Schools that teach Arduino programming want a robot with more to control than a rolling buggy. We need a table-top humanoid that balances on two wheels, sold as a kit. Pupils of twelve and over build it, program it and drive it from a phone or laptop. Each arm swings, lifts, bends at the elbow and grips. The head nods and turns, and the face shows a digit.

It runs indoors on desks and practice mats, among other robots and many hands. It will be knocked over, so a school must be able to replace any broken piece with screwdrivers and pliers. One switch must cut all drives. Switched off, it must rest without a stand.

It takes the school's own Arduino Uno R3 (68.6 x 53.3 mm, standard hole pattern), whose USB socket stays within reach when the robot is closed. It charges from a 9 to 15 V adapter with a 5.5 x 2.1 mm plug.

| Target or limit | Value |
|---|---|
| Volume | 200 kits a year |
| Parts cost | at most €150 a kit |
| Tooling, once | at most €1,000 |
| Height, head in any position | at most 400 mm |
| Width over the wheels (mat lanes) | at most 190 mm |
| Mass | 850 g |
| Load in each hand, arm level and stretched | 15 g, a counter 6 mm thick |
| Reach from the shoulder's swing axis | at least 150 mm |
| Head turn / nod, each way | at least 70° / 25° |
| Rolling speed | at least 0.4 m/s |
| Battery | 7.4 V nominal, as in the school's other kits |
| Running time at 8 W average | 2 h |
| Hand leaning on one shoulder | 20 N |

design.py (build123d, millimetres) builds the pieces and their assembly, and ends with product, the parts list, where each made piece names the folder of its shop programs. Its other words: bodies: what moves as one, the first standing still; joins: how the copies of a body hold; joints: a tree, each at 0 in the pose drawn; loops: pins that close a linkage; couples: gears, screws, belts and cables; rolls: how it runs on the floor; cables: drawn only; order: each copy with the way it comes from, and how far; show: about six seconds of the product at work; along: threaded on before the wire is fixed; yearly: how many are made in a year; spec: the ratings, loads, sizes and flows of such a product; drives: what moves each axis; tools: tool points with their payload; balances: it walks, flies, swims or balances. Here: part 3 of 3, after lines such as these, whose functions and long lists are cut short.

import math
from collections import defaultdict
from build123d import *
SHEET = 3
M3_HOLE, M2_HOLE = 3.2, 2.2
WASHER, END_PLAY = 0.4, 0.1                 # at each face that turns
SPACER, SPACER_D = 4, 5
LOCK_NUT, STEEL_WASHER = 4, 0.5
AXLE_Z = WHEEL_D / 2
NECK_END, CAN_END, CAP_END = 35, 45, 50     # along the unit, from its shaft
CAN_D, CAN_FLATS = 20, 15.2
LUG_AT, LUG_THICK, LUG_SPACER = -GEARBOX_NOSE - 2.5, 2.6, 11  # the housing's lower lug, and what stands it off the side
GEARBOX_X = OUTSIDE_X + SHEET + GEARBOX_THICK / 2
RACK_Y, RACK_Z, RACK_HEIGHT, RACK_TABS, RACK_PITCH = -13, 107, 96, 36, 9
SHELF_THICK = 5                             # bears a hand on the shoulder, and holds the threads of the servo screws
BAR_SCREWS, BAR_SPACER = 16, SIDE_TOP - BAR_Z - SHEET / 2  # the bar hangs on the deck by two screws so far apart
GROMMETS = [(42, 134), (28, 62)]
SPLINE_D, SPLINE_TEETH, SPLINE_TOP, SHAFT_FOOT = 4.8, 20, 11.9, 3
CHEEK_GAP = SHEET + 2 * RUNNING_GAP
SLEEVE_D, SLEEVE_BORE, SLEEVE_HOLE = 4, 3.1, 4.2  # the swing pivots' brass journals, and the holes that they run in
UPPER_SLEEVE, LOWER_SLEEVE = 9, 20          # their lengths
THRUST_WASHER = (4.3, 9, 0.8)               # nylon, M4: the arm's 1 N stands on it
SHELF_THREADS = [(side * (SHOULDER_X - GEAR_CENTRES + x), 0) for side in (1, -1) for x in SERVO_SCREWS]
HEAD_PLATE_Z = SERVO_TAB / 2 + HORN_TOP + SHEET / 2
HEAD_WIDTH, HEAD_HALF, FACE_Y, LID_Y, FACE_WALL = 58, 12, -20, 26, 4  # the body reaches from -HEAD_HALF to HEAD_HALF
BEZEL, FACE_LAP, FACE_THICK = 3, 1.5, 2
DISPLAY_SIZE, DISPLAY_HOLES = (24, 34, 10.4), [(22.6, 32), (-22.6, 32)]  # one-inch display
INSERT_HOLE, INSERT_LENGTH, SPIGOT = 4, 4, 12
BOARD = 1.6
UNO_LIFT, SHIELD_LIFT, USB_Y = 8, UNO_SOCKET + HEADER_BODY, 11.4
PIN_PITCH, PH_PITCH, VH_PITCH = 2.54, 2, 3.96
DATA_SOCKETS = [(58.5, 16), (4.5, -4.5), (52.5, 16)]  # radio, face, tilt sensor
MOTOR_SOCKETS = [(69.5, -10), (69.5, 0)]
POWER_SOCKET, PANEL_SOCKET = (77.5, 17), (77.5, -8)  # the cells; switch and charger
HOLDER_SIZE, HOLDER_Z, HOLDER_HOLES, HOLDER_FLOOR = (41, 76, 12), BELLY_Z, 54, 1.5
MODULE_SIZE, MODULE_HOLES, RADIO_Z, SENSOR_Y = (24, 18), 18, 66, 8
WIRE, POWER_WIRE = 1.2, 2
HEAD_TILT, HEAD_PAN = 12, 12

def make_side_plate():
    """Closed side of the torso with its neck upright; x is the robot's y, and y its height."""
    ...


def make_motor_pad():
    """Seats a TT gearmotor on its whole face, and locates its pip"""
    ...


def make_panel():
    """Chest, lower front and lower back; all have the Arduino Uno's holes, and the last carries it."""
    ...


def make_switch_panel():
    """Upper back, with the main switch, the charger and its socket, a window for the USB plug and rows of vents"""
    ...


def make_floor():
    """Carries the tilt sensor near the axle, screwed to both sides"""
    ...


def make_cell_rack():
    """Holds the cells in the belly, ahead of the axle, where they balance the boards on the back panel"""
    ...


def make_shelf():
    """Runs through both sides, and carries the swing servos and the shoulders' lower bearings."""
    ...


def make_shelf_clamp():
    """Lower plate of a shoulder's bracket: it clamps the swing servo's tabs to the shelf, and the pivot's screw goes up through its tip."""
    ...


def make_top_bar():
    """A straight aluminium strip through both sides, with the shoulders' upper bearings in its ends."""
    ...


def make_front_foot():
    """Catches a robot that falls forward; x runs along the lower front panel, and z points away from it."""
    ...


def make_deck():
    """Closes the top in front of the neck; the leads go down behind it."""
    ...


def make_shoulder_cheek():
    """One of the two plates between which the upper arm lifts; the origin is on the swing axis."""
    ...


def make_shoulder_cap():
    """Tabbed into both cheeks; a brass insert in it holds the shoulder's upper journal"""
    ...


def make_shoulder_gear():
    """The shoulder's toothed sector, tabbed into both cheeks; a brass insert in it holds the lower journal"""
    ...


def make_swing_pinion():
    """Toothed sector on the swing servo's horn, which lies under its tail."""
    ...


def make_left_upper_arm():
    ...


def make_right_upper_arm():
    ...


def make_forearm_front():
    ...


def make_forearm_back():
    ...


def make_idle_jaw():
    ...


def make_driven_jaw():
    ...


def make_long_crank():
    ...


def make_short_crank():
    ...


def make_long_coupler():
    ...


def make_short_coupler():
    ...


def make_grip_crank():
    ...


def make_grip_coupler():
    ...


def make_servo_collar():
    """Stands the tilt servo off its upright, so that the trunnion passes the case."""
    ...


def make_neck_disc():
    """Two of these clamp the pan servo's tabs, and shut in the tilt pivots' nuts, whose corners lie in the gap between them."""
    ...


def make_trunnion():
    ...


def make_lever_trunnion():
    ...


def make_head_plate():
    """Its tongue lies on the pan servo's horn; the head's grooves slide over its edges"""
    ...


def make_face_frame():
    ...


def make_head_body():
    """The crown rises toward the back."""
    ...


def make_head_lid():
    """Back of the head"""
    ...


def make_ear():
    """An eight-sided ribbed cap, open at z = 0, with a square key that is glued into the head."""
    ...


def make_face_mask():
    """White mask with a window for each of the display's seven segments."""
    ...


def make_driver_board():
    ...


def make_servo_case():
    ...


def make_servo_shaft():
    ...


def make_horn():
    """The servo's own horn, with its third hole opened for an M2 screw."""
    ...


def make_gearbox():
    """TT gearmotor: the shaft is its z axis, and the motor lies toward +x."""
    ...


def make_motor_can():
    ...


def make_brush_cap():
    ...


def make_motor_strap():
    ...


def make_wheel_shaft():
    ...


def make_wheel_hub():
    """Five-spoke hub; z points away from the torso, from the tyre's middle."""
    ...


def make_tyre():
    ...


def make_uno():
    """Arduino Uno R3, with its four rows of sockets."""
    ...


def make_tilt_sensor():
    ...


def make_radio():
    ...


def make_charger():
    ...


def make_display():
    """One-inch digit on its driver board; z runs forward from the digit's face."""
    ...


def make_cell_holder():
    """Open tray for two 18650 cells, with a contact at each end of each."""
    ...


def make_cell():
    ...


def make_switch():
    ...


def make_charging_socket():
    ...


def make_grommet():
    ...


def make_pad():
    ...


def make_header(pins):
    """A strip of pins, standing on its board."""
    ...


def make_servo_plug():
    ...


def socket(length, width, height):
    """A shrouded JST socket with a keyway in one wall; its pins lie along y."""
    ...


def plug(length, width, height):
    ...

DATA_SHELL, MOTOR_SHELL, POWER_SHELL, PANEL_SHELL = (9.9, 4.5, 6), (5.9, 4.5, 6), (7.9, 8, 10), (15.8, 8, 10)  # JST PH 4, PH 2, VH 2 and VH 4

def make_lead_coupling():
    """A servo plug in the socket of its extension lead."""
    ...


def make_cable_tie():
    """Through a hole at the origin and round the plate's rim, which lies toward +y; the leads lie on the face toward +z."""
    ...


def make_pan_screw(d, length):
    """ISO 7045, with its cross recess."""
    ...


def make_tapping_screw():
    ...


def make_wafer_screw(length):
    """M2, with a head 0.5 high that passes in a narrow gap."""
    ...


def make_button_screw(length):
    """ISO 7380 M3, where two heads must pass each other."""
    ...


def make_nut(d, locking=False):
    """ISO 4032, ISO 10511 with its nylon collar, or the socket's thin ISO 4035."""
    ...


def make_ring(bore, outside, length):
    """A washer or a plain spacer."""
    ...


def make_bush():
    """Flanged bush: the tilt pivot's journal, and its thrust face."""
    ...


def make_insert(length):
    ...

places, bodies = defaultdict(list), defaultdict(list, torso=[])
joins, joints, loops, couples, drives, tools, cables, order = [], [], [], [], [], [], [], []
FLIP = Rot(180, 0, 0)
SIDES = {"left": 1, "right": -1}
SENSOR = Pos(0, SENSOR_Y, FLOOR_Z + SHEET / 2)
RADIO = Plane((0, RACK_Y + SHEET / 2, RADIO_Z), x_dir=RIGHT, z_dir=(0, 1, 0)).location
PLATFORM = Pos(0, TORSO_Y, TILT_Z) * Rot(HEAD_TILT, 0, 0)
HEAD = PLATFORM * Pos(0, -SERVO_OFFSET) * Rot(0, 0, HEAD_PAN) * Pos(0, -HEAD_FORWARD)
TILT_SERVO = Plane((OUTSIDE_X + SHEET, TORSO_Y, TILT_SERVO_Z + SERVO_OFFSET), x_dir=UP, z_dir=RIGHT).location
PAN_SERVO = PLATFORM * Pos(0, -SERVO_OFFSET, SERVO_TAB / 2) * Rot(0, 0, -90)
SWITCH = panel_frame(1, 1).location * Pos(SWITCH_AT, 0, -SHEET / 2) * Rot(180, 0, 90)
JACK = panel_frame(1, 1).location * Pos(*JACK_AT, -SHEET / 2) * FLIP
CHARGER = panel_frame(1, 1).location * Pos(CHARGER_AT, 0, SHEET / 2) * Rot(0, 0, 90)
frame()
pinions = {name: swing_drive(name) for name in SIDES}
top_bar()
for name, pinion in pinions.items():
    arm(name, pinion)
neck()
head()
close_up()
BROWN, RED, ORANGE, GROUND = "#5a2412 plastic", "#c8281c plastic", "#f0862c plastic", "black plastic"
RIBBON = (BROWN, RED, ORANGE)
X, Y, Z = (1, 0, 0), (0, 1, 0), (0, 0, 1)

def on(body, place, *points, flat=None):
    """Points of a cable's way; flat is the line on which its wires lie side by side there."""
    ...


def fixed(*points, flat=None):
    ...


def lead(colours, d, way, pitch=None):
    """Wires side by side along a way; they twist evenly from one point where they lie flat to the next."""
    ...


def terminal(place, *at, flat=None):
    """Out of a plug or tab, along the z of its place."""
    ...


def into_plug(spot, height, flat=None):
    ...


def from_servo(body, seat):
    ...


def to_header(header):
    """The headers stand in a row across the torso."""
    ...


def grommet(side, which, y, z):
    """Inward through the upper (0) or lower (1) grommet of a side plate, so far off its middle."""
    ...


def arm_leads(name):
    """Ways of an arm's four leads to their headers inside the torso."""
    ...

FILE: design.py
def wiring():
    for name in SIDES:
        arm_leads(name)

    # Neck and face: down through the opening behind the deck, and behind top bar and shelf
    lead(RIBBON, WIRE, from_servo("torso", TILT_SERVO) + fixed((48, 19, 257), (54, 27, 257), (55, 33, 243), (44, 38, 229), (21, 40, 222), (16, 38, 200), (15, 37, 160), (5, 30, 134)) + to_header(5))
    lead(RIBBON, WIRE, from_servo("tilt", PAN_SERVO) + on("tilt", PLATFORM, (0, -19, -15), (0, -19, -24), (0, -8, -28)) + fixed((6, 32, 224), (11, 36, 202), (10, 37, 160), (0, 31, 134)) + to_header(4))
    socket_y = FACE_Y + FACE_WALL + FACE_THICK + DISPLAY_SIZE[2] + BOARD + 7
    lead((RED,), 2.6, on("pan", HEAD, *[(0, y, HEAD_PLATE_Z + 9) for y in (socket_y, socket_y + 2, LID_Y + 3)], (-10, LID_Y + 22, HEAD_PLATE_Z))
         + fixed((-58, 56, 258), (-80, 52, 232), (-60, 48, 219), (-29, 48, 222), (-19, 48, 200), (-20, 47, 168), (-11, 39, 146), (-5, 38, 130)) + into_plug(DATA_SOCKETS[1], 7.5))

    # Radio and tilt sensor
    block = (MODULE_SIZE[1] / 2 - 2.8, SPACER + BOARD + 7)
    lead((GROUND,), 2.6, terminal(RADIO, 0, *block) + fixed((4, 14, 71), (13, 25, 71)) + into_plug(DATA_SOCKETS[0], 7.5))
    lead((GROUND,), 2.6, terminal(SENSOR, 0, *block) + fixed((5, 9, 50), (10, 9, 70), (15, 22, 78)) + into_plug(DATA_SOCKETS[2], 7.5))

    # Wheel motors
    for side, spot in zip((-1, 1), MOTOR_SOCKETS):
        x, z = side * GEARBOX_X, AXLE_Z + (CAN_END + CAP_END) / 2
        lead((RED, GROUND), WIRE, fixed((x, CAN_D / 2, z), (x, CAN_D / 2 + 2, z), flat=X) + fixed((x + side * 4, 22, z - 4), (side * 43, GROMMETS[1][0] - 1, GROMMETS[1][1] + 4))
             + grommet(side, 1, -1, 0) + fixed((spot[1] + side * 7, 25, 61)) + into_plug(spot, 7.5, Y), pitch=PH_PITCH)

    # The cells: from the holder's foot, under the rack to their plug
    x, y, foot = POWER_SOCKET[1], RACK_Y - 8, HOLDER_Z - HOLDER_SIZE[1] / 2
    lead((RED, GROUND), POWER_WIRE, fixed((x, y, foot), (x, y, foot - 2), (x, y + 3, 58), (x, y + 17, 53)) + into_plug(POWER_SOCKET, 11.5, Y), pitch=VH_PITCH)

    # The back panel: the switch on the plug's outer pins, the charger's output on its inner ones, and the socket on the charger's input
    pins = [(PANEL_SOCKET[0], PANEL_SOCKET[1] + (k - 1.5) * VH_PITCH) for k in range(4)]
    tabs = [terminal(SWITCH * FLIP, k * 3.5, 0, 17.1) for k in (-1, 1)]
    posts = [terminal(CHARGER, (1.5 - k) * PIN_PITCH, *block) for k in range(4)]
    for pin, colour, first in ((pins[0], RED, tabs[0] + fixed((-5, 34, 181), (-7, 37, 159))), (pins[3], RED, tabs[1] + fixed((4, 34, 181), (6, 37, 159))),
                               (pins[1], GROUND, posts[2] + fixed((0, 41, 159))), (pins[2], RED, posts[3] + fixed((3, 41, 159)))):
        x = pin[1]
        lead((colour,), POWER_WIRE, first + fixed((x + 7, 26, 146), (x + 2, 16, 120), (x, 13, 72), (x, 18, 56)) + into_plug(pin, 11.5))
    for k, colour, post in ((1, RED, posts[0]), (-1, GROUND, posts[1])):
        lead((colour,), WIRE, terminal(JACK * FLIP, k * 2, 0, 13) + fixed((-11, 50 - k, 147 + 2 * k), (-6 - k, 45, 157 + k)) + post[::-1])


wiring()

BLACK, STEEL, NYLON = "#121214 plastic", "zinc steel", "white plastic"


def made(name, material="acrylic", finish=BLACK):
    return {name: {"folder": name.lower().replace(" ", "_"), "material": material, "finish": finish}}


def bought(name, what, finish, grams, material="PA6", **more):
    return {name: {"bought": what, "finish": finish, "material": material, "grams": grams, **more}}


def through_threads(spots, d, pitch, thick):
    return [{"male": False, "d": d, "pitch": pitch, "from": [*at, thick / 2], "to": [*at, -thick / 2]} for at in spots]


SPLINE_THREAD = [{"male": False, "d": 2, "pitch": 0.4, "from": [0, 0, SPLINE_TOP], "to": [0, 0, SPLINE_TOP - 6]}]
GEARMOTOR, WHEEL = "TT gear motor 1:48, 6 V 1.2 A at stall", "TT wheel 65 x 26"
BLUE_SERVO, ORANGE_SERVO = "SG90 micro servo, blue, 5 V 0.6 A at stall", "SG90 micro servo, orange, 5 V 0.6 A at stall"
pieces = {}
for plate in ("Side plate", "Motor pad", "Panel", "Switch panel", "Floor", "Cell rack", "Shelf", "Shelf clamp", "Deck", "Shoulder cheek",
              "Swing pinion", "Left upper arm", "Right upper arm", "Forearm front", "Forearm back", "Idle jaw", "Driven jaw", "Long crank", "Short crank", "Grip crank",
              "Long coupler", "Short coupler", "Grip coupler", "Neck disc", "Trunnion", "Lever trunnion", "Head plate"):
    pieces |= made(plate)
pieces["Shelf"]["threads"] = through_threads(SHELF_THREADS, 2, 0.4, SHELF_THICK)
for entry in (
        made("Top bar", "aluminium 6082-T6"),  # black anodised
        made("Shoulder cap", "acetal (POM)"), made("Shoulder gear", "acetal (POM)"),
        made("Servo collar", finish="clear"), made("Face mask", finish="#dcd8dc plastic"),
        made("Face frame", "PLA", "#3c3c42 plastic"), made("Head lid", "PLA", "#3c3c42 plastic"), made("Head body", "PLA", "#eab92a plastic"),
        made("Front foot", "PLA", "#3c3c42 plastic"),
        made("Ear", "PLA", "#dfe2e6 plastic"), made("Driver board", "FR4", "green"),
        bought("Arm servo", BLUE_SERVO, "#1d34b8 plastic", 8.7, "PC"), bought("Arm servo shaft", BLUE_SERVO, NYLON, 0.3, threads=SPLINE_THREAD),
        bought("Neck servo", ORANGE_SERVO, "#f07814 plastic", 8.7, "PC"), bought("Neck servo shaft", ORANGE_SERVO, NYLON, 0.3, threads=SPLINE_THREAD),
        bought("Horn", "single-arm horn for a 4.8 mm, 20-tooth spline", NYLON, 0.3),
        bought("Gearbox", GEARMOTOR, "#f2c010 plastic", 12, "ABS"), bought("Motor can", GEARMOTOR, STEEL, 15, "steel DC01"),
        bought("Brush cap", GEARMOTOR, BLACK, 2), bought("Motor strap", GEARMOTOR, "clear", 0.5, "PVC"), bought("Wheel shaft", GEARMOTOR, NYLON, 1, "acetal (POM)"),
        bought("Wheel hub", WHEEL, "#f6c400 plastic", 13, "ABS"), bought("Tyre", WHEEL, "black rubber", 18, "rubber"),
        bought("Arduino Uno", "Arduino Uno R3 controller board, 7 to 12 V 0.4 W", "#0e6f86 plastic", 25, "FR4"),
        *[bought(f"Pin strip {pins}", f"pin header 1 x {pins}, 2.54 mm, 3 A", BLACK, 0.07 * pins) for pins in (6, 8, 10)],
        bought("Charger", "charger module for two Li-ion cells, CC/CV, 9 to 15 V in with reverse-polarity diode, 8.4 V 1 A out", "#1848a0 plastic", 3, "FR4"),
        bought("Tilt sensor", "MPU-6050 six-axis inertial module, I2C, 5 V 0.02 W", "#1848a0 plastic", 2, "FR4"),
        bought("Radio", "ESP32-C3 Bluetooth and Wi-Fi serial module, 5 V 0.6 W", BLACK, 3, "FR4"),
        bought("Display", "one-inch seven-segment LED display module, I2C, 5 V 0.3 W", "#d8b43c plastic", 9, "FR4"),
        bought("Cell holder", "holder for two 18650 cells in series, with 8 A protection and balancing board and thermistor", BLACK, 14, "PP"),
        {"Cell": {"bought": "CELL 18650", "grams": 45}, "Switch": {"bought": "SWITCH rocker"}, "Insert": {"bought": "INSERT M3x4"}, "Short insert": {"bought": "INSERT M3x3"}},
        {"Charging socket": {"bought": "JACK 5.5x2.1"}, "Socket nut": {"bought": "ISO4035 M8x1"}, "Steel washer": {"bought": "ISO7089 M3"}},
        {"Thrust washer": {"bought": "NYLON M4", "finish": BLACK}},
        *[bought(f"Sleeve {length}", f"nickel-plated brass spacer sleeve 3.1 x 4 x {length}", "nickel", 0.043 * length, "brass C260") for length in (UPPER_SLEEVE, LOWER_SLEEVE)],
        bought("Grommet", "open rubber grommet, 10 bore, for a 13 hole in 3 mm", "black rubber", 0.6, "rubber"),
        *[bought(f"Wafer screw M2x{length}", f"wafer-head screw M2 x {length}", STEEL, 0.025 * length, "mild steel S235",
                 threads=[{"male": True, "d": 2, "pitch": 0.4, "from": [0, 0, 0], "to": [0, 0, -length]}]) for length in (8, 12)],
        bought("Lead coupling", "servo plug and extension socket, three-way, 3 A", BLACK, 0.7),
        bought("Cable tie", "cable tie 2.5 x 100", BLACK, 0.1),
        bought("Pad", "self-adhesive hook tape 46 x 31", "#7d8794 plastic", 0.6),
        bought("Servo socket", "pin header 1 x 3, 2.54 mm, 3 A", BLACK, 0.2), bought("Servo plug", "three-way servo plug, 2.54 mm, 3 A", BLACK, 0.3),
        bought("Data socket", "JST PH 4-way socket, 2 A", NYLON, 0.3), bought("Data plug", "JST PH 4-way plug, 2 A", NYLON, 0.2),
        bought("Motor socket", "JST PH 2-way socket, 2 A", NYLON, 0.2), bought("Motor plug", "JST PH 2-way plug, 2 A", NYLON, 0.1),
        bought("Power socket", "JST VH 2-way socket, 10 A", NYLON, 0.7), bought("Power plug", "JST VH 2-way plug, 10 A", NYLON, 0.6),
        bought("Panel socket", "JST VH 4-way socket, 10 A", NYLON, 1.3), bought("Panel plug", "JST VH 4-way plug, 10 A", NYLON, 1.1),
        bought("Bush", "nylon flanged bush 3.2 x 4.8 x 3.2, flange 7 x 0.8", NYLON, 0.07),
        bought("Washer", "PTFE washer 3.2 x 7 x 0.4", NYLON, 0.03, "PTFE"), bought("Cheek spacer", "nylon spacer 2.2 x 4 x 4", BLACK, 0.04),
        bought("Lug spacer", f"nylon spacer 2.2 x 4 x {LUG_SPACER}", BLACK, 0.1),
        *[bought(f"Spacer {length:g}", f"nylon spacer 3.2 x 5 x {length:g}", BLACK, 0.013 * length) for length in (SPACER, BAR_SPACER, UNO_LIFT, SHIELD_LIFT)],
        {f"Screw M{d}x{length}": {"bought": f"ISO7045 M{d}x{length}"} for d, lengths in ((2, (8, 10, 12, 16, 20)), (3, (10, 12, 16, 25, 30))) for length in lengths},
        {f"Black screw M3x{length}": {"bought": f"ISO7045 M3x{length}", "finish": "blackened steel"} for length in (10, 12, 16, 30)},
        {f"Button screw M3x{length}": {"bought": f"ISO7380 M3x{length}"} for length in (12, 16)},
        {"Display screw": {"bought": "TAPPING 2.2x6.5"}, "Nut M2": {"bought": "ISO4032 M2"}, "Nut M3": {"bought": "ISO4032 M3"}, "Lock nut": {"bought": "ISO10511 M3"},
         "Nylon screw M3x10": {"bought": "ISO7045 M3x10", "material": "PA6", "finish": NYLON}, "Nylon nut": {"bought": "ISO4032 M3", "material": "PA6", "finish": NYLON}}):
    pieces |= entry


def copies(kind, piece):
    return [place * piece for place in places[kind]]


if __name__ == "__main__":
    assembly = Compound(children=[
        *copies("Side plate", make_side_plate()),  # Side plate
        *copies("Motor pad", make_motor_pad()),  # Motor pad
        *copies("Panel", make_panel()),  # Panel
        *copies("Switch panel", make_switch_panel()),  # Switch panel
        *copies("Floor", make_floor()),  # Floor
        *copies("Cell rack", make_cell_rack()),  # Cell rack
        *copies("Shelf", make_shelf()),  # Shelf
        *copies("Shelf clamp", make_shelf_clamp()),  # Shelf clamp
        *copies("Top bar", make_top_bar()),  # Top bar
        *copies("Deck", make_deck()),  # Deck
        *copies("Shoulder cheek", make_shoulder_cheek()),  # Shoulder cheek
        *copies("Shoulder cap", make_shoulder_cap()),  # Shoulder cap
        *copies("Shoulder gear", make_shoulder_gear()),  # Shoulder gear
        *copies("Swing pinion", make_swing_pinion()),  # Swing pinion
        *copies("Left upper arm", make_left_upper_arm()),  # Left upper arm
        *copies("Right upper arm", make_right_upper_arm()),  # Right upper arm
        *copies("Forearm front", make_forearm_front()),  # Forearm front
        *copies("Forearm back", make_forearm_back()),  # Forearm back
        *copies("Idle jaw", make_idle_jaw()),  # Idle jaw
        *copies("Driven jaw", make_driven_jaw()),  # Driven jaw
        *copies("Long crank", make_long_crank()),  # Long crank
        *copies("Short crank", make_short_crank()),  # Short crank
        *copies("Grip crank", make_grip_crank()),  # Grip crank
        *copies("Long coupler", make_long_coupler()),  # Long coupler
        *copies("Short coupler", make_short_coupler()),  # Short coupler
        *copies("Grip coupler", make_grip_coupler()),  # Grip coupler
        *copies("Neck disc", make_neck_disc()),  # Neck disc
        *copies("Trunnion", make_trunnion()),  # Trunnion
        *copies("Lever trunnion", make_lever_trunnion()),  # Lever trunnion
        *copies("Head plate", make_head_plate()),  # Head plate
        *copies("Servo collar", make_servo_collar()),  # Servo collar
        *copies("Face mask", make_face_mask()),  # Face mask
        *copies("Face frame", make_face_frame()),  # Face frame
        *copies("Head lid", make_head_lid()),  # Head lid
        *copies("Head body", make_head_body()),  # Head body
        *copies("Ear", make_ear()),  # Ear
        *copies("Front foot", make_front_foot()),  # Front foot
        *copies("Driver board", make_driver_board()),  # Driver board
        *copies("Arm servo", make_servo_case()),  # Arm servo
        *copies("Arm servo shaft", make_servo_shaft()),  # Arm servo shaft
        *copies("Neck servo", make_servo_case()),  # Neck servo
        *copies("Neck servo shaft", make_servo_shaft()),  # Neck servo shaft
        *copies("Horn", make_horn()),  # Horn
        *copies("Gearbox", make_gearbox()),  # Gearbox
        *copies("Motor can", make_motor_can()),  # Motor can
        *copies("Brush cap", make_brush_cap()),  # Brush cap
        *copies("Motor strap", make_motor_strap()),  # Motor strap
        *copies("Wheel shaft", make_wheel_shaft()),  # Wheel shaft
        *copies("Wheel hub", make_wheel_hub()),  # Wheel hub
        *copies("Tyre", make_tyre()),  # Tyre
        *copies("Arduino Uno", make_uno()),  # Arduino Uno
        *copies("Tilt sensor", make_tilt_sensor()),  # Tilt sensor
        *copies("Radio", make_radio()),  # Radio
        *copies("Charger", make_charger()),  # Charger
        *copies("Display", make_display()),  # Display
        *copies("Cell holder", make_cell_holder()),  # Cell holder
        *copies("Cell", make_cell()),  # Cell
        *copies("Switch", make_switch()),  # Switch
        *copies("Insert", make_insert(INSERT_LENGTH)),  # Insert
        *copies("Short insert", make_insert(SHEET)),  # Short insert
        *copies("Charging socket", make_charging_socket()),  # Charging socket
        *copies("Socket nut", make_nut(8)),  # Socket nut
        *copies("Steel washer", make_ring(M3_HOLE, 7, STEEL_WASHER)),  # Steel washer
        *copies("Thrust washer", make_ring(*THRUST_WASHER)),  # Thrust washer
        *copies("Sleeve 9", make_ring(SLEEVE_BORE, SLEEVE_D, UPPER_SLEEVE)),  # Sleeve 9
        *copies("Sleeve 20", make_ring(SLEEVE_BORE, SLEEVE_D, LOWER_SLEEVE)),  # Sleeve 20
        *copies("Grommet", make_grommet()),  # Grommet
        *copies("Wafer screw M2x8", make_wafer_screw(8)),  # Wafer screw M2x8
        *copies("Wafer screw M2x12", make_wafer_screw(12)),  # Wafer screw M2x12
        *copies("Lead coupling", make_lead_coupling()),  # Lead coupling
        *copies("Cable tie", make_cable_tie()),  # Cable tie
        *copies("Pad", make_pad()),  # Pad
        *copies("Pin strip 6", make_header(6)),  # Pin strip 6
        *copies("Pin strip 8", make_header(8)),  # Pin strip 8
        *copies("Pin strip 10", make_header(10)),  # Pin strip 10
        *copies("Servo socket", make_header(3)),  # Servo socket
        *copies("Servo plug", make_servo_plug()),  # Servo plug
        *copies("Data socket", socket(*DATA_SHELL)),  # Data socket
        *copies("Data plug", plug(*DATA_SHELL)),  # Data plug
        *copies("Motor socket", socket(*MOTOR_SHELL)),  # Motor socket
        *copies("Motor plug", plug(*MOTOR_SHELL)),  # Motor plug
        *copies("Power socket", socket(*POWER_SHELL)),  # Power socket
        *copies("Power plug", plug(*POWER_SHELL)),  # Power plug
        *copies("Panel socket", socket(*PANEL_SHELL)),  # Panel socket
        *copies("Panel plug", plug(*PANEL_SHELL)),  # Panel plug
        *copies("Bush", make_bush()),  # Bush
        *copies("Washer", make_ring(M3_HOLE, 7, WASHER)),  # Washer
        *copies("Cheek spacer", make_ring(M2_HOLE, 4, CHEEK_GAP)),  # Cheek spacer
        *copies("Lug spacer", make_ring(M2_HOLE, 4, LUG_SPACER)),  # Lug spacer
        *copies("Spacer 4", make_ring(M3_HOLE, SPACER_D, SPACER)),  # Spacer 4
        *copies("Spacer 7", make_ring(M3_HOLE, SPACER_D, BAR_SPACER)),  # Spacer 7
        *copies("Spacer 8", make_ring(M3_HOLE, SPACER_D, UNO_LIFT)),  # Spacer 8
        *copies("Spacer 11", make_ring(M3_HOLE, SPACER_D, SHIELD_LIFT)),  # Spacer 11
        *copies("Screw M2x8", make_pan_screw(2, 8)),  # Screw M2x8
        *copies("Screw M2x10", make_pan_screw(2, 10)),  # Screw M2x10
        *copies("Screw M2x12", make_pan_screw(2, 12)),  # Screw M2x12
        *copies("Screw M2x16", make_pan_screw(2, 16)),  # Screw M2x16
        *copies("Screw M2x20", make_pan_screw(2, 20)),  # Screw M2x20

        *copies("Screw M3x10", make_pan_screw(3, 10)),  # Screw M3x10
        *copies("Screw M3x12", make_pan_screw(3, 12)),  # Screw M3x12
        *copies("Screw M3x16", make_pan_screw(3, 16)),  # Screw M3x16
        *copies("Screw M3x25", make_pan_screw(3, 25)),  # Screw M3x25
        *copies("Screw M3x30", make_pan_screw(3, 30)),  # Screw M3x30
        *copies("Black screw M3x10", make_pan_screw(3, 10)),  # Black screw M3x10
        *copies("Black screw M3x12", make_pan_screw(3, 12)),  # Black screw M3x12
        *copies("Black screw M3x16", make_pan_screw(3, 16)),  # Black screw M3x16
        *copies("Black screw M3x30", make_pan_screw(3, 30)),  # Black screw M3x30
        *copies("Button screw M3x12", make_button_screw(12)),  # Button screw M3x12
        *copies("Button screw M3x16", make_button_screw(16)),  # Button screw M3x16
        *copies("Display screw", make_tapping_screw()),  # Display screw
        *copies("Nut M2", make_nut(2)),  # Nut M2
        *copies("Nut M3", make_nut(3)),  # Nut M3
        *copies("Lock nut", make_nut(3, locking=True)),  # Lock nut
        *copies("Nylon screw M3x10", make_pan_screw(3, 10)),  # Nylon screw M3x10
        *copies("Nylon nut", make_nut(3)),  # Nylon nut
    ])

product = {
    "name": "Wheeled humanoid servo robot",
    "yearly": 200,
    "pieces": pieces,
    "bodies": dict(bodies),
    "joins": joins,
    "joints": joints,
    "loops": loops,
    "couples": couples,
    "drives": drives,
    "tools": tools,
    "balances": True,  # it parks leaning back 9 degrees on the torso's rear edge, and is switched on and off there; cut off while upright, it falls onto that edge or the front foot
    "rolls": {"along": [0, -1, 0], "wheels": [["left wheel", "Tyre-1"], ["right wheel", "Tyre-2"]]},
    "cables": cables,
    "order": order,
    "show": [
        {"move": {"roll": 120, "pan": -HEAD_PAN, "tilt": -20}, "seconds": 1},
        {"move": {"left swing": 45, "right swing": 45, "left lift": -25, "right lift": -29, "left elbow": -60, "right elbow": -45, "left grip": 40, "right grip": 12, "tilt": 12}, "seconds": 1.5},
        {"move": {"left grip": 5, "right grip": -24}, "seconds": 0.6},
        {"move": {"left lift": 35, "right lift": 31, "left elbow": -25, "right elbow": -10, "tilt": -30}, "seconds": 1.1},
        {"move": {"left swing": -20, "right swing": -19, "pan": -75}, "seconds": 1},
        {"move": {"roll": 0, **{joint["name"]: 0 for joint in joints if "range" in joint}}, "seconds": 1.3}],
    "spec": {"grams": 850, "volts": 7.4, "watts": 8, "run_hours": 2},
}
